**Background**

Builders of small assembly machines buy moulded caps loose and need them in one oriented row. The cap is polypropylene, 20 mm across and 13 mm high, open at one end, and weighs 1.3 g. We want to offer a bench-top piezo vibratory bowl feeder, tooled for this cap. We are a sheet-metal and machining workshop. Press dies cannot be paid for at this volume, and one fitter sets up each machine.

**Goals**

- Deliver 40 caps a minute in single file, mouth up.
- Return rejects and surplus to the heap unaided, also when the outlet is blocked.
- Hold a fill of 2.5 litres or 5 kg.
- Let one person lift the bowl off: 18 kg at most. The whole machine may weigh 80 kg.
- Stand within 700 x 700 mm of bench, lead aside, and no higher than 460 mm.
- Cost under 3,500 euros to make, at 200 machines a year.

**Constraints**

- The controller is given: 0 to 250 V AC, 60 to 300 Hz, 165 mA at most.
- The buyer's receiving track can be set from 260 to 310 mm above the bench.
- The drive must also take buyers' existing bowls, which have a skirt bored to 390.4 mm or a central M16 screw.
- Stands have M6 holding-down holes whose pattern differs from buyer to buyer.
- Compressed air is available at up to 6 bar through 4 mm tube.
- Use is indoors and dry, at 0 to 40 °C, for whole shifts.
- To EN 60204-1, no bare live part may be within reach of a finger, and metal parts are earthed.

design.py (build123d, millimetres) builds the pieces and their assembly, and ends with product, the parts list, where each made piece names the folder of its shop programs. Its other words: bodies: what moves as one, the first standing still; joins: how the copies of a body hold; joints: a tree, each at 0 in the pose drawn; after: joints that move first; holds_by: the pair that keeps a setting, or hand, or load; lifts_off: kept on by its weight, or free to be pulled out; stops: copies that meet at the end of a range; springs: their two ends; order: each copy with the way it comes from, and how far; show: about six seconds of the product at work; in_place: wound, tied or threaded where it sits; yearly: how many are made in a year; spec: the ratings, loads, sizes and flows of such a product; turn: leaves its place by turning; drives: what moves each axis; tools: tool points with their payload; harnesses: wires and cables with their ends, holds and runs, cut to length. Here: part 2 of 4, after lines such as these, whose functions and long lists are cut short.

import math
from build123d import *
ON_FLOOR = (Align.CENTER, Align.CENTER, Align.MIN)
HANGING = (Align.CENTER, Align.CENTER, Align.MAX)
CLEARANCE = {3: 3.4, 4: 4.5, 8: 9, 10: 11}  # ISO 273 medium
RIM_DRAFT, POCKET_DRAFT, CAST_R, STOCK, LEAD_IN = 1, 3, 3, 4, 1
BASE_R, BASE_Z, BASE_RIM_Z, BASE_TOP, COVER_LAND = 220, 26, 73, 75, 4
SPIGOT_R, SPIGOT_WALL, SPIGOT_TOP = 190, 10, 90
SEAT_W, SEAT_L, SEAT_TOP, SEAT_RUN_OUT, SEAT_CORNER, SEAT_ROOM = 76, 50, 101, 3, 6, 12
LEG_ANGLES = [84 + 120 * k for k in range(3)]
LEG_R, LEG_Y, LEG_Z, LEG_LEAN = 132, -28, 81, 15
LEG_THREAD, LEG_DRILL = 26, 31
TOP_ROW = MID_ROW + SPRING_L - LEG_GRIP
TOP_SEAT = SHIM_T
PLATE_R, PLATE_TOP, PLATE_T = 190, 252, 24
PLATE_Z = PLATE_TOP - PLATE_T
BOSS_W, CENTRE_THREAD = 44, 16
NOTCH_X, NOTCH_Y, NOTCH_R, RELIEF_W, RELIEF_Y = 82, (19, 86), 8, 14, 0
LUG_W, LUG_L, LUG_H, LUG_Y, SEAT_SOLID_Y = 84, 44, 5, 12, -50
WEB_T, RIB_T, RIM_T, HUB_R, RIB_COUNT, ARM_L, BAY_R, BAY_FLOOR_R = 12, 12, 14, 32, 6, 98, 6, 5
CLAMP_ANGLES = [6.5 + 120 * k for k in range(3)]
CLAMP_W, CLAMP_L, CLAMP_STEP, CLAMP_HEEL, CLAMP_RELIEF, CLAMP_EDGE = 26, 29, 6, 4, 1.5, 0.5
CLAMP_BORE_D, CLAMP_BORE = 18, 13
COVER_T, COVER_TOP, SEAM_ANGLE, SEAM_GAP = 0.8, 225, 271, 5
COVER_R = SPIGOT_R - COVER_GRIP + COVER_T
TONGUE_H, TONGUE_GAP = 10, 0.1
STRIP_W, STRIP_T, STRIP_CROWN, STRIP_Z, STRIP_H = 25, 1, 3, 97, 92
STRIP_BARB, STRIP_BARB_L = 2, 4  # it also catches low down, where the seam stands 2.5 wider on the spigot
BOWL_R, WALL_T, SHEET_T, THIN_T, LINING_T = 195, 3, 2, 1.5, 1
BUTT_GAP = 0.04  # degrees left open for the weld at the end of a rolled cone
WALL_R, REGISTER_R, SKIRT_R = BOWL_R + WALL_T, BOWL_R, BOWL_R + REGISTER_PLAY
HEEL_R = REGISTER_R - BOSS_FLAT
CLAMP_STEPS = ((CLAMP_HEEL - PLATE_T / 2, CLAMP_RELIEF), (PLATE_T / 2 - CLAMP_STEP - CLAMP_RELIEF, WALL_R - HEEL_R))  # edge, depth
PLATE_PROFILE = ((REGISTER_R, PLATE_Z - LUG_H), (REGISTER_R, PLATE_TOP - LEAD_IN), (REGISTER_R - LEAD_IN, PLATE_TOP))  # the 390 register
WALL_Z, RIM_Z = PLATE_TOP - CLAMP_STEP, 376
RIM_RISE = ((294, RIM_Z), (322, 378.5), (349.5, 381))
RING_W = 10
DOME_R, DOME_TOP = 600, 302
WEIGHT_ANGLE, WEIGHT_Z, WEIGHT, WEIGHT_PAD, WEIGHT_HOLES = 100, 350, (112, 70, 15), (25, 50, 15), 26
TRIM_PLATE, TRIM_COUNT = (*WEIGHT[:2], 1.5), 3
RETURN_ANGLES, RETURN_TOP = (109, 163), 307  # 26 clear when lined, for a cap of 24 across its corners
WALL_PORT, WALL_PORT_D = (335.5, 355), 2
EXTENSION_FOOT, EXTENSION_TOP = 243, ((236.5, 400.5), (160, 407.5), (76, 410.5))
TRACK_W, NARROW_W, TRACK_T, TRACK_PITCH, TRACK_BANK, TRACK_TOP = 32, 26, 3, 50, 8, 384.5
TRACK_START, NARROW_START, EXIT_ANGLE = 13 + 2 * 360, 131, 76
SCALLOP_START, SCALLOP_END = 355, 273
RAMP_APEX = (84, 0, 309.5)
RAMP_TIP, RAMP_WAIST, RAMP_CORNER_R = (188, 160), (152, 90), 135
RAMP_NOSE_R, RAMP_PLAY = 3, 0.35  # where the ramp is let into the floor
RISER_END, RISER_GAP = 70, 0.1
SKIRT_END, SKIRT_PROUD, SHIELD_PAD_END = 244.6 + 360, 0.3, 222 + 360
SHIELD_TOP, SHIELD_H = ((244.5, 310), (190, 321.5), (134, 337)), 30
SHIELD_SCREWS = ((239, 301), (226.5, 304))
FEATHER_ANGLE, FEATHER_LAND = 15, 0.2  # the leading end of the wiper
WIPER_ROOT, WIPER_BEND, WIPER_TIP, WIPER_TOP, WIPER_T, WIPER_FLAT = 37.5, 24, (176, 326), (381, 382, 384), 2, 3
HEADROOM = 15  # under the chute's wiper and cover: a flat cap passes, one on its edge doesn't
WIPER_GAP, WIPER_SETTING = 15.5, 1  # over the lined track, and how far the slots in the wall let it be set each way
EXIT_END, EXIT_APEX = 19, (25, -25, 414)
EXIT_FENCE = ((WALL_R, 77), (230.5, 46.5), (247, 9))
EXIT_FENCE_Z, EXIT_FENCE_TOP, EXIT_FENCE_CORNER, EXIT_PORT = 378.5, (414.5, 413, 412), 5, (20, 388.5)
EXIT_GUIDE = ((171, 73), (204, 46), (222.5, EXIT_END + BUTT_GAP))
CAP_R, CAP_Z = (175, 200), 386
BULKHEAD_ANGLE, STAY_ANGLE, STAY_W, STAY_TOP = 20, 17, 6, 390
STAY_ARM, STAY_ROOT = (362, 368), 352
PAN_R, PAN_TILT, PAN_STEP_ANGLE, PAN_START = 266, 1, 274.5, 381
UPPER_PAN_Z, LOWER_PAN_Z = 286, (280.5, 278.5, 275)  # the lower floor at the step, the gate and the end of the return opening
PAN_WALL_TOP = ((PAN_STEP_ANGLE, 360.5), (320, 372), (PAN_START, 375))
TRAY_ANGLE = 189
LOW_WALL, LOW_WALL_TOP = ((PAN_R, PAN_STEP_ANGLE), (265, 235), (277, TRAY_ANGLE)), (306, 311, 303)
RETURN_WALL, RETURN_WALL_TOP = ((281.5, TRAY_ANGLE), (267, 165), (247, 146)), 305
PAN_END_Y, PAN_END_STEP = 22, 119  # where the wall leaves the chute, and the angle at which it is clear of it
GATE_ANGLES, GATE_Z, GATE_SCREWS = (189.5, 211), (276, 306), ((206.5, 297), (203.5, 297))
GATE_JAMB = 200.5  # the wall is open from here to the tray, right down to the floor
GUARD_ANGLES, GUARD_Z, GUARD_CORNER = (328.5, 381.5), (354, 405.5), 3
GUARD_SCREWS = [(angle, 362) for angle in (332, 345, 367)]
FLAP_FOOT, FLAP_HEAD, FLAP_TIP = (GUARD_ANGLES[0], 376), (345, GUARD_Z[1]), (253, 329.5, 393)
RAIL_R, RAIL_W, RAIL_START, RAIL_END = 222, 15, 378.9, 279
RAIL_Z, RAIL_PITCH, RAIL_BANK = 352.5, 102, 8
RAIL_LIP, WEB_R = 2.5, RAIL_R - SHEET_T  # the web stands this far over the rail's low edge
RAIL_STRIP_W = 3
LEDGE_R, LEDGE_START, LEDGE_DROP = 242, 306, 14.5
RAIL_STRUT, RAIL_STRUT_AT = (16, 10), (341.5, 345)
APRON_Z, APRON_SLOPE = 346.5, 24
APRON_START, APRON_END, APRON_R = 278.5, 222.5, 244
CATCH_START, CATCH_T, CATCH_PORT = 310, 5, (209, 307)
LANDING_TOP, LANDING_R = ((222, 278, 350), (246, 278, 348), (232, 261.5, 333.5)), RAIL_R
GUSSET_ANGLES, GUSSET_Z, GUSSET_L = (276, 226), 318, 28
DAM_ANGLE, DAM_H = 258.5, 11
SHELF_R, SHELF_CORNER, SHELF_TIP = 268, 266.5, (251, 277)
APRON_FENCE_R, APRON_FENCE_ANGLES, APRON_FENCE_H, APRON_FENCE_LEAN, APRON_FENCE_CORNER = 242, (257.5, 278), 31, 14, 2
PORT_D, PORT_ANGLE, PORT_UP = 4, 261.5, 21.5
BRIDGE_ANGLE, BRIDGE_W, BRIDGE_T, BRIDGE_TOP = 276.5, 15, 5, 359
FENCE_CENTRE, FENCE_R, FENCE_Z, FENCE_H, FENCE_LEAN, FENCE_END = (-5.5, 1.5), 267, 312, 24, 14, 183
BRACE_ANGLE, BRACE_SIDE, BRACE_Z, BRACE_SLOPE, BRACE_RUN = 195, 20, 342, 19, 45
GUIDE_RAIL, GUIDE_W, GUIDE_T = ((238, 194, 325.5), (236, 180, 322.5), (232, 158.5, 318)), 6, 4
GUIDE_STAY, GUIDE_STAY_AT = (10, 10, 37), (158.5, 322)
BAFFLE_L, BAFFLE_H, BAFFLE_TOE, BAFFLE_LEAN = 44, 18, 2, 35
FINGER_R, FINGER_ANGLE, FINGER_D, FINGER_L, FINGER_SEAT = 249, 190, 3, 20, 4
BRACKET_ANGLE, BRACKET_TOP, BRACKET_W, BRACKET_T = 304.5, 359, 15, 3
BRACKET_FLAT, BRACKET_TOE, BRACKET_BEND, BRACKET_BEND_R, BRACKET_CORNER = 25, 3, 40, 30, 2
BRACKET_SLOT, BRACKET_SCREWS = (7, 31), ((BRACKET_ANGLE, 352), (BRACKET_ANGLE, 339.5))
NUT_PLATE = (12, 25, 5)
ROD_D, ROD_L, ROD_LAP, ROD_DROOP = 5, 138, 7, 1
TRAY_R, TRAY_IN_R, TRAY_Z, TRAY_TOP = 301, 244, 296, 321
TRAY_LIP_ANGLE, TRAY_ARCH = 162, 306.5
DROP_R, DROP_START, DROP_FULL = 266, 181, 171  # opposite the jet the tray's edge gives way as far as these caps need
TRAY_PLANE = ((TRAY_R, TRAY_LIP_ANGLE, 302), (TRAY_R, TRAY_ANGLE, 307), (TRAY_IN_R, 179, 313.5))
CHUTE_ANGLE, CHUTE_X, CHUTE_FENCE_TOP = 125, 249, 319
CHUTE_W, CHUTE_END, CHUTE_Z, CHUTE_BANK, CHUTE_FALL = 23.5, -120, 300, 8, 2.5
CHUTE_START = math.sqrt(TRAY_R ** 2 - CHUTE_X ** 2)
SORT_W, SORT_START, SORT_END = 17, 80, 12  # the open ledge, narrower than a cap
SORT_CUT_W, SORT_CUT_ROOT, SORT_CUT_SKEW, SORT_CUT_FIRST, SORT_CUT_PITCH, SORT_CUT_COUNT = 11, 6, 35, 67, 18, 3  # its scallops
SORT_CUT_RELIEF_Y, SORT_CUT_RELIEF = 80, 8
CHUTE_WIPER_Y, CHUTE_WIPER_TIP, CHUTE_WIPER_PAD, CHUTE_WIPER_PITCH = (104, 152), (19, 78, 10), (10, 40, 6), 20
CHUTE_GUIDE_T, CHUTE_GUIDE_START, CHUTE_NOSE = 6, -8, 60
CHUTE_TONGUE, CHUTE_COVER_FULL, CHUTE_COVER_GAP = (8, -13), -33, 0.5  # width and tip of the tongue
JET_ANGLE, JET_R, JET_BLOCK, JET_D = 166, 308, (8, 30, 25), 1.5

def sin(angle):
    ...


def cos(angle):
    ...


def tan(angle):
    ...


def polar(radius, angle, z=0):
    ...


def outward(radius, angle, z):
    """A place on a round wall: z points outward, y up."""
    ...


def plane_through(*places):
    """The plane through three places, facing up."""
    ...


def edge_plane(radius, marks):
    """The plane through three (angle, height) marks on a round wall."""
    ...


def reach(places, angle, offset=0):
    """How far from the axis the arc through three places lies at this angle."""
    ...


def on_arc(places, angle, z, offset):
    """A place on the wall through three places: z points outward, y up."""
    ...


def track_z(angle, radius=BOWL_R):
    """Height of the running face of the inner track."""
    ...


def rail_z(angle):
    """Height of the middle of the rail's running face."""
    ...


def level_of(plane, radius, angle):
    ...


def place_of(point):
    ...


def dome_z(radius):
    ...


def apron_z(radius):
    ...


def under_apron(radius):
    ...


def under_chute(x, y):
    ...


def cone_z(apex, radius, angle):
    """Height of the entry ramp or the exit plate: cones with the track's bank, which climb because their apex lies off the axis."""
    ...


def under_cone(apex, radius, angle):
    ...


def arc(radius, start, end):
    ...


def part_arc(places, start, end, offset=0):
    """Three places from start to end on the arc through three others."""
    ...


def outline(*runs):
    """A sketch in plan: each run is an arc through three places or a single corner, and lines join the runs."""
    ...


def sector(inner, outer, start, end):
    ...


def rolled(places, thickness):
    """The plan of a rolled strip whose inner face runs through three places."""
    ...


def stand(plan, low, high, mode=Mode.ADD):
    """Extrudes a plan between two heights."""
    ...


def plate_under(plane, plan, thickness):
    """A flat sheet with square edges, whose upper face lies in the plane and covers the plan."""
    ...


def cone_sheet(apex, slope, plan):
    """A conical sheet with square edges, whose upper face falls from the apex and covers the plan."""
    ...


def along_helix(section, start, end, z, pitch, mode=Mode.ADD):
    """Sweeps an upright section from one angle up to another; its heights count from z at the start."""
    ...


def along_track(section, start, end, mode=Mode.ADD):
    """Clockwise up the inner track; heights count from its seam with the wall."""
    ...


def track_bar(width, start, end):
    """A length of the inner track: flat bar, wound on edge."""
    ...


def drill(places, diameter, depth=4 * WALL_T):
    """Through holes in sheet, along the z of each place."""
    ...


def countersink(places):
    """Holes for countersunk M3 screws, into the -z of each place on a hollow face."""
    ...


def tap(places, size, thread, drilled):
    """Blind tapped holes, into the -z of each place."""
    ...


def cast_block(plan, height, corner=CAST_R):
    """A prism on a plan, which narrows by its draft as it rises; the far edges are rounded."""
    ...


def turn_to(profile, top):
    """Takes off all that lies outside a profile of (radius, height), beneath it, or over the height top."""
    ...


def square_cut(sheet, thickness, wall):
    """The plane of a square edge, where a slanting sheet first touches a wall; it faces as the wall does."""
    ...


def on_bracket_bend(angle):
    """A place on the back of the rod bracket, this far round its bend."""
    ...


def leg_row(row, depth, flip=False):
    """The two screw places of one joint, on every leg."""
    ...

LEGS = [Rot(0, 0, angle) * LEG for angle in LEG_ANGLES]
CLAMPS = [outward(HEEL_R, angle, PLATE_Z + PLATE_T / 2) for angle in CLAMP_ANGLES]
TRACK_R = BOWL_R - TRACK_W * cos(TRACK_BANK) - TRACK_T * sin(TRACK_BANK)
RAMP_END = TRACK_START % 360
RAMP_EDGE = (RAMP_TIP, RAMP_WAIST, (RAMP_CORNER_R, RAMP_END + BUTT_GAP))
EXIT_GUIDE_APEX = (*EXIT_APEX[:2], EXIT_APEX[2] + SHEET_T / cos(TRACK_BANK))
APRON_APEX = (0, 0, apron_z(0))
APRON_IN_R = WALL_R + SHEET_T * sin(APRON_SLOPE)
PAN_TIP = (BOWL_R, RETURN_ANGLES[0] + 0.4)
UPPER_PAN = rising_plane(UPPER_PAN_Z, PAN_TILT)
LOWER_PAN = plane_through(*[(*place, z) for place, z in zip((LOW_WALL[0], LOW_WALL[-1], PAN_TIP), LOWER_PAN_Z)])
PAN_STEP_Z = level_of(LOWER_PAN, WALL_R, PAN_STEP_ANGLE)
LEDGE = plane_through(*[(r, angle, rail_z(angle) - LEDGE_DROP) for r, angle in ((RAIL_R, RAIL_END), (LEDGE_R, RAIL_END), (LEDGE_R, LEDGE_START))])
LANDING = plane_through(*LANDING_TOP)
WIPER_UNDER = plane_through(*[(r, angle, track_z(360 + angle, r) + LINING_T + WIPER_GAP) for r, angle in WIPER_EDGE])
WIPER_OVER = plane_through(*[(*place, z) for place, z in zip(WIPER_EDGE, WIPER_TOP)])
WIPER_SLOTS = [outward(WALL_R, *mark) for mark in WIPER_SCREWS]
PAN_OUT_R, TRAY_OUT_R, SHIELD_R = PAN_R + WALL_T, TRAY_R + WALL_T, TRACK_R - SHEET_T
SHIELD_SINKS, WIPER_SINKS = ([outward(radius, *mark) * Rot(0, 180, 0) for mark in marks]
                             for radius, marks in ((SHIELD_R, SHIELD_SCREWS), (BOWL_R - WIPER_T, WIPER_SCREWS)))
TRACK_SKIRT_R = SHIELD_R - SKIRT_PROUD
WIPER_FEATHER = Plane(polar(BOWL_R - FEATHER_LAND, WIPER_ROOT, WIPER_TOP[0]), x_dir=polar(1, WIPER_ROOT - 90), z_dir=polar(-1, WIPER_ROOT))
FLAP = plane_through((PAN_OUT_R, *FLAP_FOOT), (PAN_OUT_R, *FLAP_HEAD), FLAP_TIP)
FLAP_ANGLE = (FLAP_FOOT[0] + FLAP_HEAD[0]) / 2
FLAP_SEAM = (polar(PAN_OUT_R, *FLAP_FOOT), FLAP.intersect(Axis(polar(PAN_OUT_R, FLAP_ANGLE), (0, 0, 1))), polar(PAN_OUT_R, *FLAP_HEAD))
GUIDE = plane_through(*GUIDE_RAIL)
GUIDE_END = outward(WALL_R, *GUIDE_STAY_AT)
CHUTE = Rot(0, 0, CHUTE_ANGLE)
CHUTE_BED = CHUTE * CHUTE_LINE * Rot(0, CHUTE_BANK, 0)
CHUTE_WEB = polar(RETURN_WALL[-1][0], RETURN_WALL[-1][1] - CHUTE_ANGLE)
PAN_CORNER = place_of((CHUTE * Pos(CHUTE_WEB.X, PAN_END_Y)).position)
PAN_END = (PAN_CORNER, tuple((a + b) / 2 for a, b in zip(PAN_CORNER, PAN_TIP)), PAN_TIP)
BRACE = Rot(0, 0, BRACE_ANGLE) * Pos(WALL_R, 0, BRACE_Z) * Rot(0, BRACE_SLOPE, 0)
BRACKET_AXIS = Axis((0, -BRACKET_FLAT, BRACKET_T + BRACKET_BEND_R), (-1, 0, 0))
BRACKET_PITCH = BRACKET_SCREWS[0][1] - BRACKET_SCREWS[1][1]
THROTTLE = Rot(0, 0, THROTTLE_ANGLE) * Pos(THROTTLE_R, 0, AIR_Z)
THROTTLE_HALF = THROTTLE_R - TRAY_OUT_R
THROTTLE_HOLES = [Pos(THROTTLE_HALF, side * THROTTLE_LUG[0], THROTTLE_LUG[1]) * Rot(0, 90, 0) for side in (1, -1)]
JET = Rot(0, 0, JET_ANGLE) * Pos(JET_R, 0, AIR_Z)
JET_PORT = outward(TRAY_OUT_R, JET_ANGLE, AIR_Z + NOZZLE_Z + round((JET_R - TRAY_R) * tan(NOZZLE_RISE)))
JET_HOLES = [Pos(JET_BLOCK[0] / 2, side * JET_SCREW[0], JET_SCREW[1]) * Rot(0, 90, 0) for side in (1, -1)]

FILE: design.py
def top_plate_casting():
    """Cast face down, with stock on the face and on the three bosses."""
    with BuildPart() as casting:
        face, legs = PLATE_TOP + STOCK, [Rot(0, 0, angle) for angle in LEG_ANGLES]
        with BuildSketch(Plane.XY.offset(face)) as rim:
            Circle(PLATE_R)
            with PolarLocations(BOWL_R + STOCK, len(CLAMP_ANGLES), CLAMP_ANGLES[0]):
                Rectangle(BOSS_W, BOSS_W, align=(Align.MAX, Align.CENTER))
            fillet(rim.vertices(), CAST_R)
        extrude(amount=PLATE_Z - face)
        draft(casting.faces() - casting.faces().filter_by(Plane.XY), Plane((0, 0, face), z_dir=(0, 0, -1)), RIM_DRAFT)
        # A lug under each spring seat
        with BuildSketch(Plane.XY.offset(PLATE_Z)):
            with Locations(*[leg * Pos(LEG_R, LUG_Y) for leg in legs]):
                RectangleRounded(LUG_W, 2 * LUG_L, NOTCH_R)
        extrude(amount=-LUG_H, taper=LEG_LEAN)
        underside = casting.faces().filter_by(Plane.XY).filter_by_position(Axis.Z, PLATE_Z - 1, PLATE_Z + 1)[0]
        fillet([edge for wire in underside.inner_wires() for edge in wire.edges()], CAST_R)
        # Bays between hub, ribs and rim
        with BuildSketch(Plane.XY.offset(PLATE_Z), mode=Mode.PRIVATE) as bays:
            Circle(PLATE_R - RIM_T)
            Circle(HUB_R, mode=Mode.SUBTRACT)
            with Locations(*[leg * Pos(NOTCH_X - RIB_T, SEAT_SOLID_Y) for leg in legs]):
                Rectangle(PLATE_R, NOTCH_Y[1] - SEAT_SOLID_Y, align=Align.MIN, mode=Mode.SUBTRACT)
            with PolarLocations(0, RIB_COUNT, CLAMP_ANGLES[0]):
                Rectangle(PLATE_R, RIB_T, align=(Align.MIN, Align.CENTER), mode=Mode.SUBTRACT)
            with Locations(*[Rot(0, 0, angle) * Pos(PLATE_R, BOSS_W / 2) for angle in CLAMP_ANGLES]):
                Rectangle(ARM_L, 1.5 * BOSS_W, align=Align.MAX, mode=Mode.SUBTRACT)
            fillet(bays.vertices(), BAY_R)
        for bay in bays.sketch.faces():
            add(cast_block(bay, PLATE_T - WEB_T, BAY_FLOOR_R), mode=Mode.SUBTRACT)
        # The notch behind each seat, with a relief where the cutter runs out
        with BuildPart(mode=Mode.PRIVATE) as notch:
            with BuildSketch(Plane.XY.offset(face)) as plan:
                Polygon((NOTCH_X, RELIEF_Y), (NOTCH_X + RELIEF_W, RELIEF_Y), (NOTCH_X + RELIEF_W, NOTCH_Y[0]), (BASE_R, NOTCH_Y[0]),
                        (BASE_R, NOTCH_Y[1]), (NOTCH_X, NOTCH_Y[1]), align=None)
                fillet(plan.vertices().group_by(Axis.Y)[0], BAY_R)
                fillet(plan.vertices().group_by(Axis.Y)[-1], NOTCH_R)
            extrude(amount=-2 * PLATE_T)
            draft(notch.faces() - notch.faces().filter_by(Plane.XY), Plane.XY.offset(face), POCKET_DRAFT / 2)
        with Locations(*legs):
            add(notch.part, mode=Mode.SUBTRACT)
    return casting.part


def make_top_plate():
    with BuildPart() as plate:
        add(top_plate_casting())
        turn_to(PLATE_PROFILE, PLATE_TOP)
        with Locations(*[leg * Pos(NOTCH_X + RELIEF_W / 2 - LEG_R, TOP_ROW, TOP_SEAT) for leg in LEGS]):
            Box(PLATE_R - NOTCH_X, 2 * PLATE_T, SEAT_ROOM, align=(Align.MIN, Align.CENTER, Align.MAX), mode=Mode.SUBTRACT)
        with Locations(*[outward(HEEL_R, angle, WALL_Z) for angle in CLAMP_ANGLES]):  # flats for the heels of the clamps
            Box(BOSS_W, PLATE_T, STOCK, align=(Align.CENTER, Align.MAX, Align.MIN), mode=Mode.SUBTRACT)
        tap(leg_row(TOP_ROW, TOP_SEAT, flip=True) + CLAMPS, 10, LEG_THREAD, LEG_DRILL)
        with Locations((0, 0, PLATE_TOP)):
            Hole(CENTRE_THREAD / 2)  # ISO M16, for a lifting eye and for bowls that are held by a centre screw
    return plate.part


def make_bowl_clamp():
    """It rocks on its heel, so that the screw presses the lip on the bowl's skirt. z points outward from the heel, y up."""
    with BuildPart() as clamp:
        Box(CLAMP_W, PLATE_T, CLAMP_L, align=ON_FLOOR)
        with Locations(*[(0, edge, depth) for edge, depth in CLAMP_STEPS]):
            Box(CLAMP_W, PLATE_T, CLAMP_L, align=(Align.CENTER, Align.MIN, Align.MAX), mode=Mode.SUBTRACT)
        with Locations((0, 0, CLAMP_L)):
            CounterBoreHole(CLEARANCE[10] / 2, CLAMP_BORE_D / 2, CLAMP_BORE)
        chamfer(clamp.edges().group_by(Axis.Z)[-1], CLAMP_EDGE)
    return clamp.part


def make_cover():
    """The upper clamp draws the seam shut against the tongue at its top."""
    with BuildPart() as cover:
        gap, tongue = (math.degrees(width / COVER_R) for width in (SEAM_GAP / 2, SEAM_GAP - TONGUE_GAP))
        height = COVER_TOP - BASE_TOP
        stand(sector(COVER_R - COVER_T, COVER_R, gap, 360 - gap + tongue), 0, height)
        stand(sector(SPIGOT_R / 2, BASE_R, -gap, gap), 0, height - TONGUE_H, Mode.SUBTRACT)
    return cover.part


def make_seam_strip():
    """A crowned trim whose barbed web is pressed into the seam."""
    with BuildPart() as strip:
        with BuildSketch():
            with BuildLine():
                neck, lip = (Vector(math.sqrt(COVER_R ** 2 - y ** 2), y) for y in (SEAM_GAP / 2 - TONGUE_GAP, STRIP_W / 2))
                back = neck.X - COVER_T
                Polyline((COVER_R + STRIP_CROWN, 0), (back - STRIP_BARB_L, 0), (back - STRIP_BARB_L, neck.Y - STRIP_BARB),
                         (back, SEAM_GAP / 2 + STRIP_BARB), (back, neck.Y), neck)
                RadiusArc(neck, lip, -COVER_R)
                edge = Line(lip, lip + Vector(STRIP_T, 0))
                TangentArc((COVER_R + STRIP_CROWN, 0), edge @ 1, tangent=(0, 1))
            make_face()
            mirror(about=Plane.XZ)
        extrude(amount=STRIP_H, dir=(0, 0, 1))
    return strip.part


# ---------------------------------------------------------------- bowl

def make_bowl_wall():
    with BuildPart() as wall:
        rise, cap, through = RIM_RISE[0][0], RIM_RISE[-1][0], (BOWL_R - 1, WALL_R + 1)
        with BuildSketch(Plane.XY.offset(WALL_Z)):
            Circle(WALL_R)
            Circle(BOWL_R, mode=Mode.SUBTRACT)
        extrude(amount=EXIT_APEX[2] - WALL_Z)
        # The rim is level at the left, rises to the cap, and then carries the exit plate
        under = [(angle, under_cone(EXIT_APEX, WALL_R, angle)) for _, angle in arc(WALL_R, EXIT_END, EXIT_ANGLE)]
        for start, end, rim in ((EXIT_ANGLE, rise, Plane.XY.offset(RIM_Z)), (rise, cap, edge_plane(WALL_R, RIM_RISE)),
                                (cap, 360 + EXIT_END, Plane.XY.offset(CAP_Z)), (EXIT_END, EXIT_ANGLE, edge_plane(WALL_R, under))):
            with BuildPart(mode=Mode.SUBTRACT):
                stand(sector(*through, start, end), WALL_Z, 2 * RIM_Z)
                split(bisect_by=rim, keep=Keep.TOP)
        with BuildPart(mode=Mode.SUBTRACT):  # rejects come back in here, over a sill that is flush with the pan
            stand(sector(*through, *RETURN_ANGLES), WALL_Z, RETURN_TOP)
            split(bisect_by=LOWER_PAN.offset(SHEET_T), keep=Keep.TOP)
        with Locations((0, 0, PLATE_TOP)):  # the skirt is bored to the 390 register after welding
            Cylinder(SKIRT_R, CLAMP_STEP, align=HANGING, mode=Mode.SUBTRACT)
        with BuildSketch(*WIPER_SLOTS):
            SlotCenterToCenter(2 * WIPER_SETTING, CLEARANCE[3], rotation=90)
        extrude(amount=-2 * WALL_T, mode=Mode.SUBTRACT)
        drill([outward(BOWL_R, *WALL_PORT)], WALL_PORT_D)  # port for a further jet
    return wall.part


def make_mounting_rim():
    """Its underside is faced after welding, in one set-up with the bore of the skirt."""
    with BuildPart() as rim:
        Cylinder(BOWL_R, WALL_T, align=ON_FLOOR)
        Cylinder(BOWL_R - RING_W, WALL_T, align=ON_FLOOR, mode=Mode.SUBTRACT)
    return rim.part


def floor_notch():
    """The plan of what the floor gives up to the foot of the ramp."""
    start, end = RAMP_TIP[1] + BUTT_GAP, RAMP_WAIST[1]
    return outline(part_arc(RAMP_EDGE, start, end, -RAMP_PLAY), arc(BOWL_R + RING_W, end, start))


def make_bowl_floor():
    """A shallow dome, notched so that the foot of the ramp lies flush with it; its origin is the crown."""
    with BuildPart() as floor:
        with BuildSketch(Plane.XZ):
            with Locations((0, -DOME_R)):
                add(sector(DOME_R - THIN_T, DOME_R, 60, 90))
            Rectangle(BOWL_R, DOME_R, align=(Align.MIN, Align.MAX), mode=Mode.INTERSECT)
        revolve(axis=Axis.Z)
        with BuildSketch() as notch:
            add(floor_notch())
            fillet(notch.vertices().sort_by_distance((0, 0, 0))[:2], RAMP_NOSE_R)
        extrude(amount=TRACK_PITCH, dir=(0, 0, -1), mode=Mode.SUBTRACT)
    return floor.part


def two_hole_bar(size, pitch, hole):
    with BuildPart() as bar:
        Box(*size, align=ON_FLOOR)
        with GridLocations(0, pitch, 1, 2):
            Hole(hole / 2)
    return bar.part


def make_weight_pad():
    """The screws enter it by 8.5 with all trim plates and by 13 with none, so that they never reach the wall."""
    return two_hole_bar(WEIGHT_PAD, WEIGHT_HOLES, 8)


def make_balance_weight():
    """Opposite the tooling, it brings the bowl's centre of mass back to the axis, so that the track feeds evenly all round."""
    return two_hole_bar(WEIGHT, WEIGHT_HOLES, CLEARANCE[8])


def make_trim_plate():
    """Clamped under the balance weight; the feeding trial settles how many stay."""
    return two_hole_bar(TRIM_PLATE, WEIGHT_HOLES, CLEARANCE[8])


def make_entry_ramp():
    """It rises out of the floor and leads onto the track."""
    with BuildPart() as ramp:
        with BuildSketch(mode=Mode.PRIVATE) as plan:
            add(outline(RAMP_EDGE, arc(BOWL_R, RAMP_EDGE[-1][1], RAMP_TIP[1])))
            fillet(plan.vertices().sort_by_distance(polar(*RAMP_TIP))[0], RAMP_NOSE_R)
        cone_sheet(RAMP_APEX, TRACK_BANK, plan.sketch)
    return ramp.part


def make_ramp_riser():
    """Shuts the gap under the ramp's inner edge."""
    with BuildPart() as riser:
        places, back = (part_arc(RAMP_EDGE, RAMP_EDGE[-1][1], RISER_END, offset) for offset in (0, SHEET_T))
        stand(rolled(places, SHEET_T), WALL_Z, RAMP_APEX[2])
        split(bisect_by=plane_through(*[(*place, under_cone(RAMP_APEX, *place)) for place in back]).offset(-RISER_GAP), keep=Keep.BOTTOM)
        split(bisect_by=plane_through(*[(r, angle, dome_z(r)) for r, angle in places]), keep=Keep.TOP)
    return riser.part


def make_ramp_end():
    """Shuts the gap under the ramp's end; x is the radius."""
    with BuildPart() as end:
        radii = (RAMP_CORNER_R, TRACK_SKIRT_R - RISER_GAP)
        with BuildSketch(Plane.XZ):
            Polygon(*[(r, dome_z(r) + 2 * RISER_GAP) for r in radii], *[(r, cone_z(RAMP_APEX, r, RAMP_END)) for r in reversed(radii)], align=None)
        extrude(amount=SHEET_T)
    return end.part


def make_inner_track():
    return track_bar(TRACK_W, TRACK_START, SCALLOP_START)


def make_scallop_track():
    """Narrow under the wiper, so that what this sweeps aside falls back into the bowl."""
    return track_bar(NARROW_W, SCALLOP_START, SCALLOP_END)


def make_upper_track():
    return track_bar(TRACK_W, SCALLOP_END, NARROW_START)


def make_narrow_track():
    """Parts that run two abreast drop off here."""
    return track_bar(NARROW_W, NARROW_START, EXIT_ANGLE)


def skirt_strip(radius, start, end):
    """A rolled strip that stands on the floor; its upper edge follows the underside of the track."""
    with BuildPart(mode=Mode.PRIVATE) as strip:
        stand(sector(radius, radius + WALL_T, start, end), dome_z(radius), track_z(end, radius))
        with BuildSketch(Plane.XZ, mode=Mode.PRIVATE) as waste:
            with Locations((radius, (BOWL_R - radius - WALL_T) * tan(TRACK_BANK) - TRACK_T / cos(TRACK_BANK))):
                Rectangle(4 * WALL_T, TRACK_W, align=(Align.CENTER, Align.MIN))
        along_track(waste.sketch, start + 1, end - 1, Mode.SUBTRACT)
    return strip.part


def make_track_skirt():
    """Keeps parts from wedging under the first turn. It stands proud of the return shield, so that they meet no edge there."""
    return skirt_strip(TRACK_SKIRT_R, TRACK_START, SKIRT_END)


def make_shield_pad():
    """The last length of the skirt, set back to let the shield in."""
    with BuildPart() as pad:
        add(skirt_strip(TRACK_R, SKIRT_END, SHIELD_PAD_END))
        drill([outward(TRACK_R, *mark) for mark in SHIELD_SCREWS], 3)
    return pad.part


def make_return_shield():
    """Holds the heap away from the return opening.

    Before the bowl is lined, two dry screws set it and it is stitch welded to the track's edge, so that it can't ring."""
    with BuildPart() as shield:
        top = edge_plane(TRACK_R, SHIELD_TOP)
        stand(sector(SHIELD_R, TRACK_R, SHIELD_TOP[0][0], SHIELD_TOP[-1][0]), WALL_Z, RIM_Z)
        split(bisect_by=top, keep=Keep.BOTTOM)
        split(bisect_by=top.offset(-SHIELD_H), keep=Keep.TOP)
        countersink(SHIELD_SINKS)
    return shield.part


def wiper_back():
    """In plan: the root that lies on the wall, a short straight, and the blade."""
    root = Edge.make_three_point_arc(*[polar(*place) for place in arc(BOWL_R, WIPER_ROOT, WIPER_BEND)])
    straight = Edge.make_line(root @ 1, root @ 1 + (root % 1) * WIPER_FLAT)
    return root, straight, Edge.make_tangent_arc(straight @ 1, root % 1, polar(*WIPER_TIP))


def make_wiper():
    """Sweeps off parts that stand on edge or ride on others. It is set on a gauge laid on the lined track, and clamped by two nuts outside the wall."""
    root, straight, blade = wiper_back()
    with BuildPart() as wiper:
        with BuildSketch(Plane.XY.offset(CAP_Z)):
            with BuildLine():
                add([root, straight, blade])
                face = CenterArc((0, 0), BOWL_R - WIPER_T, WIPER_ROOT, WIPER_BEND - WIPER_ROOT)
                knee, tip = (blade @ end + (blade % end).cross(Vector(0, 0, WIPER_T)) for end in (0, 1))
                Line(face @ 1, knee)
                TangentArc(knee, tip, tangent=face % 1)
                Line(root @ 0, face @ 0)
                Line(blade @ 1, tip)
            make_face()
        extrude(amount=TRACK_PITCH, dir=(0, 0, -1))
        split(bisect_by=WIPER_UNDER, keep=Keep.TOP)
        split(bisect_by=WIPER_OVER, keep=Keep.BOTTOM)
        countersink(WIPER_SINKS)
        with Locations(WIPER_FEATHER.location * Rot(0, -FEATHER_ANGLE, 0)):  # ground thin, so that no part stops on its end
            Box(TRACK_W, 2 * TRACK_PITCH, 2 * WIPER_T, align=ON_FLOOR, mode=Mode.SUBTRACT)
    return wiper.part


def make_wall_extension():
    with BuildPart() as extension:
        stand(sector(BOWL_R, WALL_R, EXIT_ANGLE, EXTENSION_FOOT), RIM_Z, RIM_Z + TRACK_PITCH)
        split(bisect_by=edge_plane(WALL_R, EXTENSION_TOP), keep=Keep.BOTTOM)
        angle, z = EXTENSION_TOP[0]
        run, rise = WALL_R * sin((EXTENSION_FOOT - angle) / 2), (z - RIM_Z) / 2
        with BuildSketch(Plane(outward(WALL_R, (EXTENSION_FOOT + angle) / 2, RIM_Z + rise + 1))):  # the sloping lead-in
            Polygon((2 * run, -2 * rise), (2 * run, 2 * rise), (-2 * run, 2 * rise), align=None)
        extrude(amount=3 * WALL_T, both=True, mode=Mode.SUBTRACT)
    return extension.part


def make_wall_cap():
    with BuildPart() as cap:
        stand(sector(*CAP_R, RIM_RISE[-1][0], 360 + EXIT_END), CAP_Z, CAP_Z + WALL_T)
    return cap.part


def make_exit_plate():
    """It widens over the wall, and leads the row out to the rail."""
    with BuildPart() as plate:
        start, end = EXIT_ANGLE - BUTT_GAP, EXIT_END + BUTT_GAP
        cone_sheet(EXIT_APEX, TRACK_BANK, outline(arc(BOWL_R - NARROW_W, end, start), part_arc(EXIT_FENCE, start, end)))
    return plate.part


def make_exit_guide():
    """Laid on the exit plate, it leaves a lane one part wide along the fence, and its edge steers the row out to the rail."""
    with BuildPart() as guide:
        cone_sheet(EXIT_GUIDE_APEX, TRACK_BANK, outline(EXIT_GUIDE, arc(BOWL_R - NARROW_W, EXIT_GUIDE[-1][1], EXIT_GUIDE[0][1])))
    return guide.part

def make_exit_fence():
    with BuildPart() as fence:
        stand(rolled(EXIT_FENCE, SHEET_T), EXIT_FENCE_Z, 2 * RIM_Z)
        split(bisect_by=plane_through(*[(*place, z) for place, z in zip(EXIT_FENCE, EXIT_FENCE_TOP)]), keep=Keep.BOTTOM)
        fillet(fence.edges().filter_by(lambda e: e.length < 2 * SHEET_T).sort_by(Axis.Y)[:2], EXIT_FENCE_CORNER)
        drill([on_arc(EXIT_FENCE, *EXIT_PORT, 0)], WALL_PORT_D)  # port for a further jet
    return fence.part


# ---------------------------------------------------------------- return pan

def make_bulkhead():
    """Shuts the head of the pan and carries the exit plate, its fence and the rail. x is the radius."""
    with BuildPart() as bulkhead:
        far = BULKHEAD_ANGLE + math.degrees(SHEET_T / WALL_R)
        inner, outer = reach(EXIT_FENCE, far), reach(EXIT_FENCE, BULKHEAD_ANGLE, SHEET_T)
        floor = [(r, UPPER_PAN_Z + SHEET_T + r * cos(BULKHEAD_ANGLE) * tan(PAN_TILT)) for r in (WALL_R, PAN_R)]
        with BuildSketch(Plane.XZ):
            Polygon(*floor, (PAN_R, PAN_WALL_TOP[-1][1]), (outer, EXIT_FENCE_Z), (inner, EXIT_FENCE_Z),
                    (inner, under_cone(EXIT_APEX, inner, far)), (WALL_R, under_cone(EXIT_APEX, WALL_R, far)), align=None)
        extrude(amount=-SHEET_T)
    return bulkhead.part


def make_fence_stay():
    """Reaches from the rail's web round the rail, and steadies the free end of the exit fence. x is the radius."""
    with BuildPart() as stay:
        web, fence = RAIL_R, reach(EXIT_FENCE, STAY_ANGLE, SHEET_T)
        with BuildSketch(Plane.XZ):
            Polygon((web, STAY_ROOT), (fence + STAY_W, STAY_ARM[0]), (fence + STAY_W, STAY_TOP), (fence, STAY_TOP),
                    (fence, STAY_ARM[1]), (web, STAY_ARM[1]), align=None)
        extrude(amount=-WALL_T)
    return stay.part


def make_upper_pan_floor():
    with BuildPart() as floor:
        plate_under(UPPER_PAN.offset(SHEET_T), sector(WALL_R, PAN_R, PAN_STEP_ANGLE, PAN_START), SHEET_T)
    return floor.part


def make_lower_pan_floor():
    """It runs out to the gate, and on under the tray and the open ledge of the chute."""
    with BuildPart() as floor:
        plan = outline(part_arc(LOW_WALL, PAN_STEP_ANGLE, GATE_JAMB - BUTT_GAP), part_arc(LOW_WALL, GATE_JAMB - 1, TRAY_ANGLE, WALL_T - RISER_GAP),
                       RETURN_WALL, [PAN_CORNER], part_arc(PAN_END, PAN_CORNER[1] - 1, PAN_TIP[1], 2 * SHEET_T),
                       arc(WALL_R, PAN_TIP[1], PAN_STEP_ANGLE))
        plate_under(LOWER_PAN.offset(SHEET_T), plan, SHEET_T)
    return floor.part


def make_pan_step():
    with BuildPart() as step:
        Box(PAN_R - WALL_R, SHEET_T, level_of(UPPER_PAN, WALL_R, PAN_STEP_ANGLE) - PAN_STEP_Z, align=Align.MIN)
    return step.part


def make_high_pan_wall():
    with BuildPart() as wall:
        stand(sector(PAN_R, PAN_OUT_R, PAN_STEP_ANGLE, PAN_START), WALL_Z, GUARD_Z[1])
        split(bisect_by=UPPER_PAN, keep=Keep.TOP)
        split(bisect_by=edge_plane(PAN_R, PAN_WALL_TOP), keep=Keep.BOTTOM)
        fillet(wall.edges().filter_by(lambda e: e.length < 2 * SHEET_T).sort_by(Axis.X)[:2].sort_by(Axis.Z)[-1], 4)
        drill([outward(PAN_R, *mark) for mark in GUARD_SCREWS], 3)
        drill([outward(PAN_R, *mark) for mark in BRACKET_SCREWS], CLEARANCE[4])
    return wall.part


def make_low_pan_wall():
    with BuildPart() as wall:
        stand(rolled(part_arc(LOW_WALL, PAN_STEP_ANGLE, GATE_JAMB), WALL_T), WALL_Z, RIM_Z)
        split(bisect_by=LOWER_PAN, keep=Keep.TOP)
        split(bisect_by=plane_through(*[(*place, z) for place, z in zip(LOW_WALL, LOW_WALL_TOP)]), keep=Keep.BOTTOM)
        drill([on_arc(LOW_WALL, *mark, 0) for mark in GATE_SCREWS], 3)
    return wall.part


def make_return_wall():
    """It follows the open edge of tray and chute, and lets no reject wedge beneath."""
    with BuildPart() as wall:
        stand(rolled(RETURN_WALL, SHEET_T), WALL_Z, RETURN_WALL_TOP)
        split(bisect_by=LOWER_PAN, keep=Keep.TOP)
        split(bisect_by=Plane(CHUTE_BED).offset(-SHEET_T - RISER_GAP), keep=Keep.BOTTOM)
    return wall.part


def make_chute_web():
    """The pan's wall under the edge of the open ledge. It is cut down where caps tip through the scallops."""
    with BuildPart() as web:
        head = CHUTE_WEB.Y - RISER_GAP
        top = ((head, 0), (SORT_CUT_RELIEF_Y, 0), (SORT_CUT_RELIEF_Y, SORT_CUT_RELIEF), (PAN_END_Y, SORT_CUT_RELIEF))
        with BuildSketch(Plane(CHUTE * Plane.YZ.offset(CHUTE_WEB.X).location)):
            Polygon((PAN_END_Y, WALL_Z), (head, WALL_Z), *[(y, under_chute(CHUTE_WEB.X + SHEET_T, y) - drop) for y, drop in top], align=None)
        extrude(amount=SHEET_T)
        split(bisect_by=LOWER_PAN, keep=Keep.TOP)
    return web.part


def make_pan_end():
    """A gentle spiral that leads the rejects in through the return opening. It starts low, under the chute."""
    with BuildPart() as end:
        stand(rolled(PAN_END, SHEET_T), WALL_Z, TRAY_Z)
        split(bisect_by=LOWER_PAN.offset(SHEET_T), keep=Keep.TOP)
        low_end = rolled(part_arc(PAN_END, PAN_CORNER[1] + 1, PAN_END_STEP, -1), 2 * SHEET_T)
        stand(low_end, under_chute(CHUTE_WEB.X, SORT_END), RIM_Z, Mode.SUBTRACT)
    return end.part


def make_pan_gate():
    """Comes off to empty the pan."""
    with BuildPart() as gate:
        stand(rolled(part_arc(LOW_WALL, *GATE_ANGLES, WALL_T), THIN_T), *GATE_Z)
        drill([on_arc(LOW_WALL, *mark, 0) for mark in GATE_SCREWS], CLEARANCE[3])
    return gate.part


def make_splash_guard():
    with BuildPart() as guard:
        stand(sector(PAN_OUT_R, PAN_OUT_R + THIN_T, *GUARD_ANGLES), *GUARD_Z)
        fillet(guard.edges().filter_by(lambda e: e.length < 2 * THIN_T).group_by(Axis.Z)[-1].sort_by(Axis.Y)[-1], GUARD_CORNER)
        side = Plane(outward(PAN_OUT_R, FLAP_ANGLE, 0))
        foot, middle, head = (tuple(side.to_local_coords(p))[:2] for p in FLAP_SEAM)
        with BuildSketch(side):  # the corner gives way to the flap
            with BuildLine():
                ThreePointArc(foot, middle, head)
                Polyline(head, (foot[0] - 1, head[1] + 1), (foot[0] - 1, foot[1]), foot)
            make_face()
        extrude(amount=3 * WALL_T, both=True, mode=Mode.SUBTRACT)
        drill([outward(PAN_OUT_R, *mark) for mark in GUARD_SCREWS], CLEARANCE[3])
    return guard.part


def make_splash_flap():
    # The guard's turned-in corner is welded on, since no fold can cross a rolled face
    with BuildPart() as flap:
        foot, middle, head, tip = (FLAP.to_local_coords(p) for p in (*FLAP_SEAM, polar(*FLAP_TIP)))
        with BuildSketch() as blank:
            with BuildLine():
                ThreePointArc(foot, middle, head)
                Polyline(head, tip, foot)
            make_face()
            fillet(blank.vertices().sort_by_distance(tip)[0], 3)
        extrude(amount=THIN_T, dir=(0, 0, 1))
    return flap.part


def make_rod_bracket():
    """Its origin is the middle of the upper edge, on the pan wall; z points outward."""
    toe, slot_bend = on_bracket_bend(BRACKET_BEND), math.degrees((BRACKET_SLOT[1] - BRACKET_FLAT) / (BRACKET_BEND_R + BRACKET_T / 2))
    with BuildPart() as bracket:
        for place, length, side in ((Pos(0, -BRACKET_FLAT, 0), BRACKET_FLAT, 1), (toe, BRACKET_TOE, -1)):
            with BuildSketch(Plane(place)) as end:
                with Locations((0, side * length / 2)):
                    Rectangle(BRACKET_W, length)
                fillet(end.vertices().group_by(Axis((0, 0, 0), (0, side, 0)))[-1], BRACKET_CORNER)
            extrude(amount=BRACKET_T)
        # The bend, and the slot, which runs on into it
        for width, angle, mode in ((BRACKET_W, BRACKET_BEND, Mode.ADD), (CLEARANCE[4], slot_bend, Mode.SUBTRACT)):
            with BuildSketch(Plane.XZ.offset(BRACKET_FLAT)):
                Rectangle(width, BRACKET_T, align=(Align.CENTER, Align.MIN))
            revolve(axis=BRACKET_AXIS, revolution_arc=angle, mode=mode)
        with Locations((0, -BRACKET_SLOT[0], 0)):
            Box(CLEARANCE[4], BRACKET_FLAT - BRACKET_SLOT[0], BRACKET_T, align=(Align.CENTER, Align.MAX, Align.MIN), mode=Mode.SUBTRACT)
        drill([Pos(0, -BRACKET_SLOT[0], 0), on_bracket_bend(slot_bend)], CLEARANCE[4])
    return bracket.part


def make_nut_plate():
    return two_hole_bar(NUT_PLATE, BRACKET_PITCH, 4)


def make_hose_rod():
    with BuildPart() as rod:
        Cylinder(ROD_D / 2, ROD_L, align=ON_FLOOR)
    return rod.part


# ---------------------------------------------------------------- outer tooling

def make_rail_web():
    """Carries the rail by its inner edge, and stands over it as the lip that the parts run along."""
    with BuildPart() as web:
        stand(sector(WEB_R, RAIL_R, RAIL_END, 360 + BULKHEAD_ANGLE), under_apron(RAIL_R), CAP_Z)
        with BuildSketch(Plane.XZ, mode=Mode.PRIVATE) as waste:
            with Locations((RAIL_R, RAIL_LIP - RAIL_W / 2 * sin(RAIL_BANK))):
                Rectangle(4 * WALL_T, TRACK_PITCH, align=(Align.CENTER, Align.MIN))
        along_helix(waste.sketch, RAIL_END - 1, RAIL_START + 2, rail_z(RAIL_END - 1), RAIL_PITCH, Mode.SUBTRACT)
    return web.part


def rail_bar(inset, width, start):
    """Flat bar wound on edge, from an angle down to the rail's end; the inset counts up the bank from the lip."""
    with BuildPart() as bar:
        with BuildSketch(Plane.XZ, mode=Mode.PRIVATE) as section:
            with Locations(Pos(RAIL_R, -RAIL_W / 2 * sin(RAIL_BANK)) * Rot(0, 0, RAIL_BANK) * Pos(inset, 0)):
                Rectangle(width, SHEET_T, align=(Align.MIN, Align.MAX))
        along_helix(section.sketch, RAIL_END, start, RAIL_Z, RAIL_PITCH)
    return bar.part


def make_rail():
    """Banked toward its lip. A row that backs up buckles off its open side into the pan."""
    return rail_bar(0, RAIL_W, RAIL_START)


def make_rail_strip():
    """Widens the rail beside the catch plate."""
    return rail_bar(RAIL_W, RAIL_STRIP_W, CATCH_START)


def make_landing():
    """Takes the row from the end of the rail down to the apron, so that no part tips over. It stands clear of the catch plate's outlet."""
    with BuildPart() as landing:
        under, head = LANDING.offset(-SHEET_T - RISER_GAP), APRON_START - 2 * RISER_GAP

        def toe(radius):
            """Where its underside meets the apron."""
            return place_of(max(Edge.make_circle(radius, Plane.XY.offset(apron_z(radius))).intersect(under), key=lambda v: -v.Y))

        def fence(angle):
            """Where its upper face meets the apron fence."""
            ray = Axis(polar(APRON_FENCE_R - 3 * RISER_GAP, angle, apron_z(APRON_FENCE_R)), polar(tan(APRON_FENCE_LEAN), angle, 1))
            return place_of(LANDING.intersect(ray))

        inner, middle, outer = (toe(r) for r in (LANDING_R, (LANDING_R + APRON_FENCE_R) / 2, APRON_FENCE_R))
        side = [fence(angle) for _, angle in arc(APRON_FENCE_R, outer[1] % 360, head)]
        plate_under(LANDING, outline(side, arc(LANDING_R, head, inner[1] % 360), (inner, middle, side[0])), SHEET_T)
    return landing.part


def make_rail_ledge():
    with BuildPart() as ledge:
        plate_under(LEDGE, sector(RAIL_R + RISER_GAP, LEDGE_R, RAIL_END, LEDGE_START), SHEET_T)
    return ledge.part


def make_rail_strut():
    with BuildPart() as strut:
        Box(*RAIL_STRUT, math.sqrt(WEB_R ** 2 - (RAIL_STRUT[0] / 2) ** 2) - WALL_R, align=ON_FLOOR)
    return strut.part


def make_apron_gusset():
    with BuildPart() as gusset:
        with BuildSketch(Plane.XZ):
            Polygon((0, 0), (GUSSET_L, 0), (GUSSET_L, under_apron(WALL_R + GUSSET_L) - GUSSET_Z), (0, under_apron(WALL_R) - GUSSET_Z), align=None)
        extrude(amount=WALL_T / 2, both=True)
    return gusset.part


def make_catch_plate():
    """Level with the head of the apron, it takes what tips off the inside of the rail."""
    with BuildPart() as plate:
        stand(sector(WALL_R, WEB_R, APRON_START, CATCH_START), -CATCH_T, 0)
        drill([Pos(polar(*CATCH_PORT))], WALL_PORT_D)  # port for a further jet
    return plate.part


def fence_line(z, offset=0):
    """Three places on the inner face of the track fence at this height."""
    radius = FENCE_R + (z - FENCE_Z) * tan(FENCE_LEAN) + offset
    points = [Vector(FENCE_CENTRE) + polar(radius, angle) for angle in (180, 225, 270)]
    return [(p.length, math.degrees(math.atan2(p.Y, p.X))) for p in points]


def make_apron():
    """Parts slide down it to the fence, and run on along its narrow tail."""
    with BuildPart() as apron:
        edge = fence_line(apron_z(FENCE_R + Vector(FENCE_CENTRE).length))
        cone_sheet(APRON_APEX, APRON_SLOPE, outline(arc(APRON_IN_R, APRON_END, APRON_START), arc(APRON_R, APRON_START, DAM_ANGLE),
                                                    part_arc(edge, DAM_ANGLE, TRAY_ANGLE), arc(APRON_R, TRAY_ANGLE, APRON_END)))
    return apron.part


def make_track_fence():
    with BuildPart() as fence:
        start = polar(reach(fence_line(FENCE_Z), DAM_ANGLE), DAM_ANGLE) - Vector(FENCE_CENTRE)
        with BuildSketch(Plane.XZ):
            with Locations((FENCE_R, 0)):
                Rectangle(SHEET_T, FENCE_H, rotation=-FENCE_LEAN, align=Align.MIN)
        revolve(axis=Axis.Z, revolution_arc=math.degrees(math.atan2(start.Y, start.X)) % 360 - FENCE_END - BUTT_GAP)
    return fence.part


def make_shelf():
    with BuildPart() as shelf:
        cone_sheet(APRON_APEX, APRON_SLOPE, outline(arc(APRON_R, DAM_ANGLE, SHELF_TIP[1]), [SHELF_TIP], arc(SHELF_R, SHELF_CORNER, DAM_ANGLE)))
    return shelf.part


def make_apron_fence():
    with BuildPart() as fence:
        with BuildSketch(Plane.XZ):
            with Locations((APRON_FENCE_R, 0)):
                Rectangle(SHEET_T, APRON_FENCE_H, rotation=-APRON_FENCE_LEAN, align=Align.MIN)
        revolve(axis=Axis.Z, revolution_arc=APRON_FENCE_ANGLES[1] - APRON_FENCE_ANGLES[0])
        fillet(fence.edges().filter_by(lambda e: e.length < 2 * SHEET_T).group_by(Axis.Z)[-1], APRON_FENCE_CORNER)
        foot = outward(APRON_FENCE_R, PORT_ANGLE - APRON_FENCE_ANGLES[0], 0)
        drill([foot * Rot(APRON_FENCE_LEAN, 0, 0) * Pos(0, PORT_UP, 0)], PORT_D)  # port for a further jet
    return fence.part


def make_dam():
    """Shuts the head of the outer track; it stands on the shelf, with x down the slope."""
    with BuildPart() as dam:
        Box((SHELF_R - APRON_R) / cos(APRON_SLOPE), WALL_T, DAM_H, align=Align.MIN)
    return dam.part


def make_fence_bridge():
    """Ties the top of the apron fence to the pan wall; x is the radius."""
    with BuildPart() as bridge:
        inner = APRON_FENCE_R + APRON_FENCE_H * sin(APRON_FENCE_LEAN) + SHEET_T * cos(APRON_FENCE_LEAN)
        with Locations((inner, 0, 0)):
            Box(math.sqrt(PAN_R ** 2 - (BRIDGE_W / 2) ** 2) - inner, BRIDGE_W, BRIDGE_T, align=(Align.MIN, Align.CENTER, Align.MAX))
    return bridge.part


def make_track_brace():
    with BuildPart() as brace:
        length, skew = BRACE_RUN / cos(BRACE_SLOPE), BRACE_SIDE * tan(BRACE_SLOPE)
        with BuildSketch(Plane.XZ):
            Polygon((0, 0), (skew, -BRACE_SIDE), (length + skew, -BRACE_SIDE), (length, 0), align=None)
        extrude(amount=BRACE_SIDE / 2, both=True)
    return brace.part


def make_guide_rail():
    with BuildPart() as rail:
        with BuildSketch(GUIDE):
            with BuildLine():
                ThreePointArc(*[GUIDE.to_local_coords(polar(*place)) for place in GUIDE_RAIL])
            trace(line_width=GUIDE_W)
        extrude(amount=GUIDE_T, dir=GUIDE.z_dir)
        # It runs from the side of the brace to the side of its stay
        for wall in (BRACE * Pos(0, -BRACE_SIDE / 2, 0) * Rot(90, 0, 0), GUIDE_END * Pos(GUIDE_STAY[0] / 2, 0, 0) * Rot(0, 90, 0)):
            split(bisect_by=square_cut(GUIDE, GUIDE_T, Plane(wall)), keep=Keep.TOP)
    return rail.part


def make_guide_stay():
    with BuildPart() as stay:
        Box(*GUIDE_STAY, align=ON_FLOOR)
    return stay.part


def make_jet_baffle():
    """Leans over from the guide rail toward the jet, so that what this blows off the tray rebounds down into the pan."""
    with BuildPart() as baffle:
        with BuildSketch(Plane.XZ):
            with Locations((0, BAFFLE_H)):
                RectangleRounded(BAFFLE_L, BAFFLE_H + BAFFLE_TOE, SHEET_T, align=(Align.CENTER, Align.MAX))
        extrude(amount=-SHEET_T)
    return baffle.part


def make_guide_finger():
    with BuildPart() as finger:
        Cylinder(FINGER_D / 2, FINGER_L, align=ON_FLOOR)
    return finger.part


# ---------------------------------------------------------------- outlet

def make_tray_floor():
    """It falls toward the fence and the chute.

    Opposite the jet it stands back from the guide rail by more than a cap's diagonal: what is blown aside drops into the pan there."""
    with BuildPart() as floor:
        inner, outer = (TRAY_ANGLE - math.degrees((SHEET_T + 2 * RISER_GAP) / radius) for radius in (TRAY_IN_R, TRAY_R))
        plan = outline(arc(TRAY_R, TRAY_LIP_ANGLE, outer), arc(TRAY_IN_R, inner, DROP_START), arc(DROP_R, DROP_FULL, TRAY_LIP_ANGLE))
        plate_under(plane_through(*TRAY_PLANE), plan, SHEET_T)
    return floor.part


def make_chute_floor():
    """From the lip of the tray to the outlet, banked toward the fence, whose foot is its y axis.

    Over the pan it is an open ledge with three scallops: a closed base bridges them, but an open mouth loses its footing and tips off.
    When the chute is full, the row buckles off here too."""
    with BuildPart() as floor:
        lip = [polar(radius, TRAY_LIP_ANGLE - 3 * BUTT_GAP - CHUTE_ANGLE) for radius in (TRAY_R, DROP_R)]
        back = -CHUTE_W - CHUTE_GUIDE_T
        with BuildSketch() as blank:
            Polygon((0, CHUTE_END), (0, CHUTE_START), *[((corner.X - CHUTE_X) / cos(CHUTE_BANK), corner.Y) for corner in lip],
                    (-SORT_W, SORT_START), (-SORT_W, SORT_END), (back, CHUTE_GUIDE_START), (back, CHUTE_END), align=None)
            first = Pos(-SORT_CUT_ROOT - SORT_CUT_W / 2, SORT_CUT_FIRST) * Rot(0, 0, SORT_CUT_SKEW) * Pos(-SORT_W / 2, 0)
            with Locations(*[Pos(0, -k * SORT_CUT_PITCH) * first for k in range(SORT_CUT_COUNT)]):
                SlotCenterToCenter(SORT_W, SORT_CUT_W, mode=Mode.SUBTRACT)
        extrude(amount=SHEET_T, dir=(0, 0, -1))
    return floor.part


def make_tray_end():
    """Shuts the tray under the end of the outer track, with a notch for the fence and an arch over the pan. x is the radius."""
    with BuildPart() as end:
        notch = FENCE_Z - SHEET_T * sin(FENCE_LEAN)
        low, high = ((reach(fence_line(z, SHEET_T / cos(FENCE_LEAN)), TRAY_ANGLE - 1), z) for z in (notch, TRAY_TOP))
        toe, jamb = WALL_R + (under_apron(WALL_R) - notch) / tan(APRON_SLOPE), reach(RETURN_WALL, TRAY_ANGLE, SHEET_T + RISER_GAP)
        with BuildSketch(Plane.XZ):
            Polygon((TRAY_IN_R, TRAY_ARCH), (jamb, TRAY_ARCH), (jamb, TRAY_Z), (TRAY_R, TRAY_Z), (TRAY_R, TRAY_TOP),
                    high, low, (toe, notch), (TRAY_IN_R, under_apron(TRAY_IN_R)), align=None)
        extrude(amount=SHEET_T)
    return end.part


def make_tray_fence():
    with BuildPart() as fence:
        stand(sector(TRAY_R, TRAY_OUT_R, CHUTE_ANGLE + math.degrees(math.acos(CHUTE_X / TRAY_R)), TRAY_ANGLE), TRAY_Z, TRAY_TOP)
        drill([THROTTLE * hole * Pos(0, 0, -2 * THROTTLE_HALF) for hole in THROTTLE_HOLES], 3)
        drill([JET * hole * Pos(0, 0, -JET_BLOCK[0]) for hole in JET_HOLES], 3)
        drill([JET_PORT], 2 * JET_D)
    return fence.part


def make_chute_fence():
    """Its origin lies on the edge of the chute's floor, and its head stands upright against the tray fence."""
    with BuildPart() as fence:
        low, high = TRAY_Z - CHUTE_Z, CHUTE_FENCE_TOP - CHUTE_Z
        sill = HEADROOM / cos(CHUTE_BANK) - SHEET_T * tan(CHUTE_BANK) - RISER_GAP
        with BuildSketch(Plane.YZ):
            Polygon((CHUTE_END, low), *[(CHUTE_START + z * tan(CHUTE_FALL), z) for z in (low, high)], (CHUTE_END, high), align=None)
            with Locations((sum(CHUTE_WIPER_Y) / 2, sill)):  # the wiper reaches in here
                Rectangle(CHUTE_WIPER_Y[1] - CHUTE_WIPER_Y[0] + 2 * CHUTE_COVER_GAP, HEADROOM, align=(Align.CENTER, Align.MIN), mode=Mode.SUBTRACT)
        extrude(amount=SHEET_T)
    return fence.part


def make_wiper_pad():
    return two_hole_bar(CHUTE_WIPER_PAD, CHUTE_WIPER_PITCH, 3)
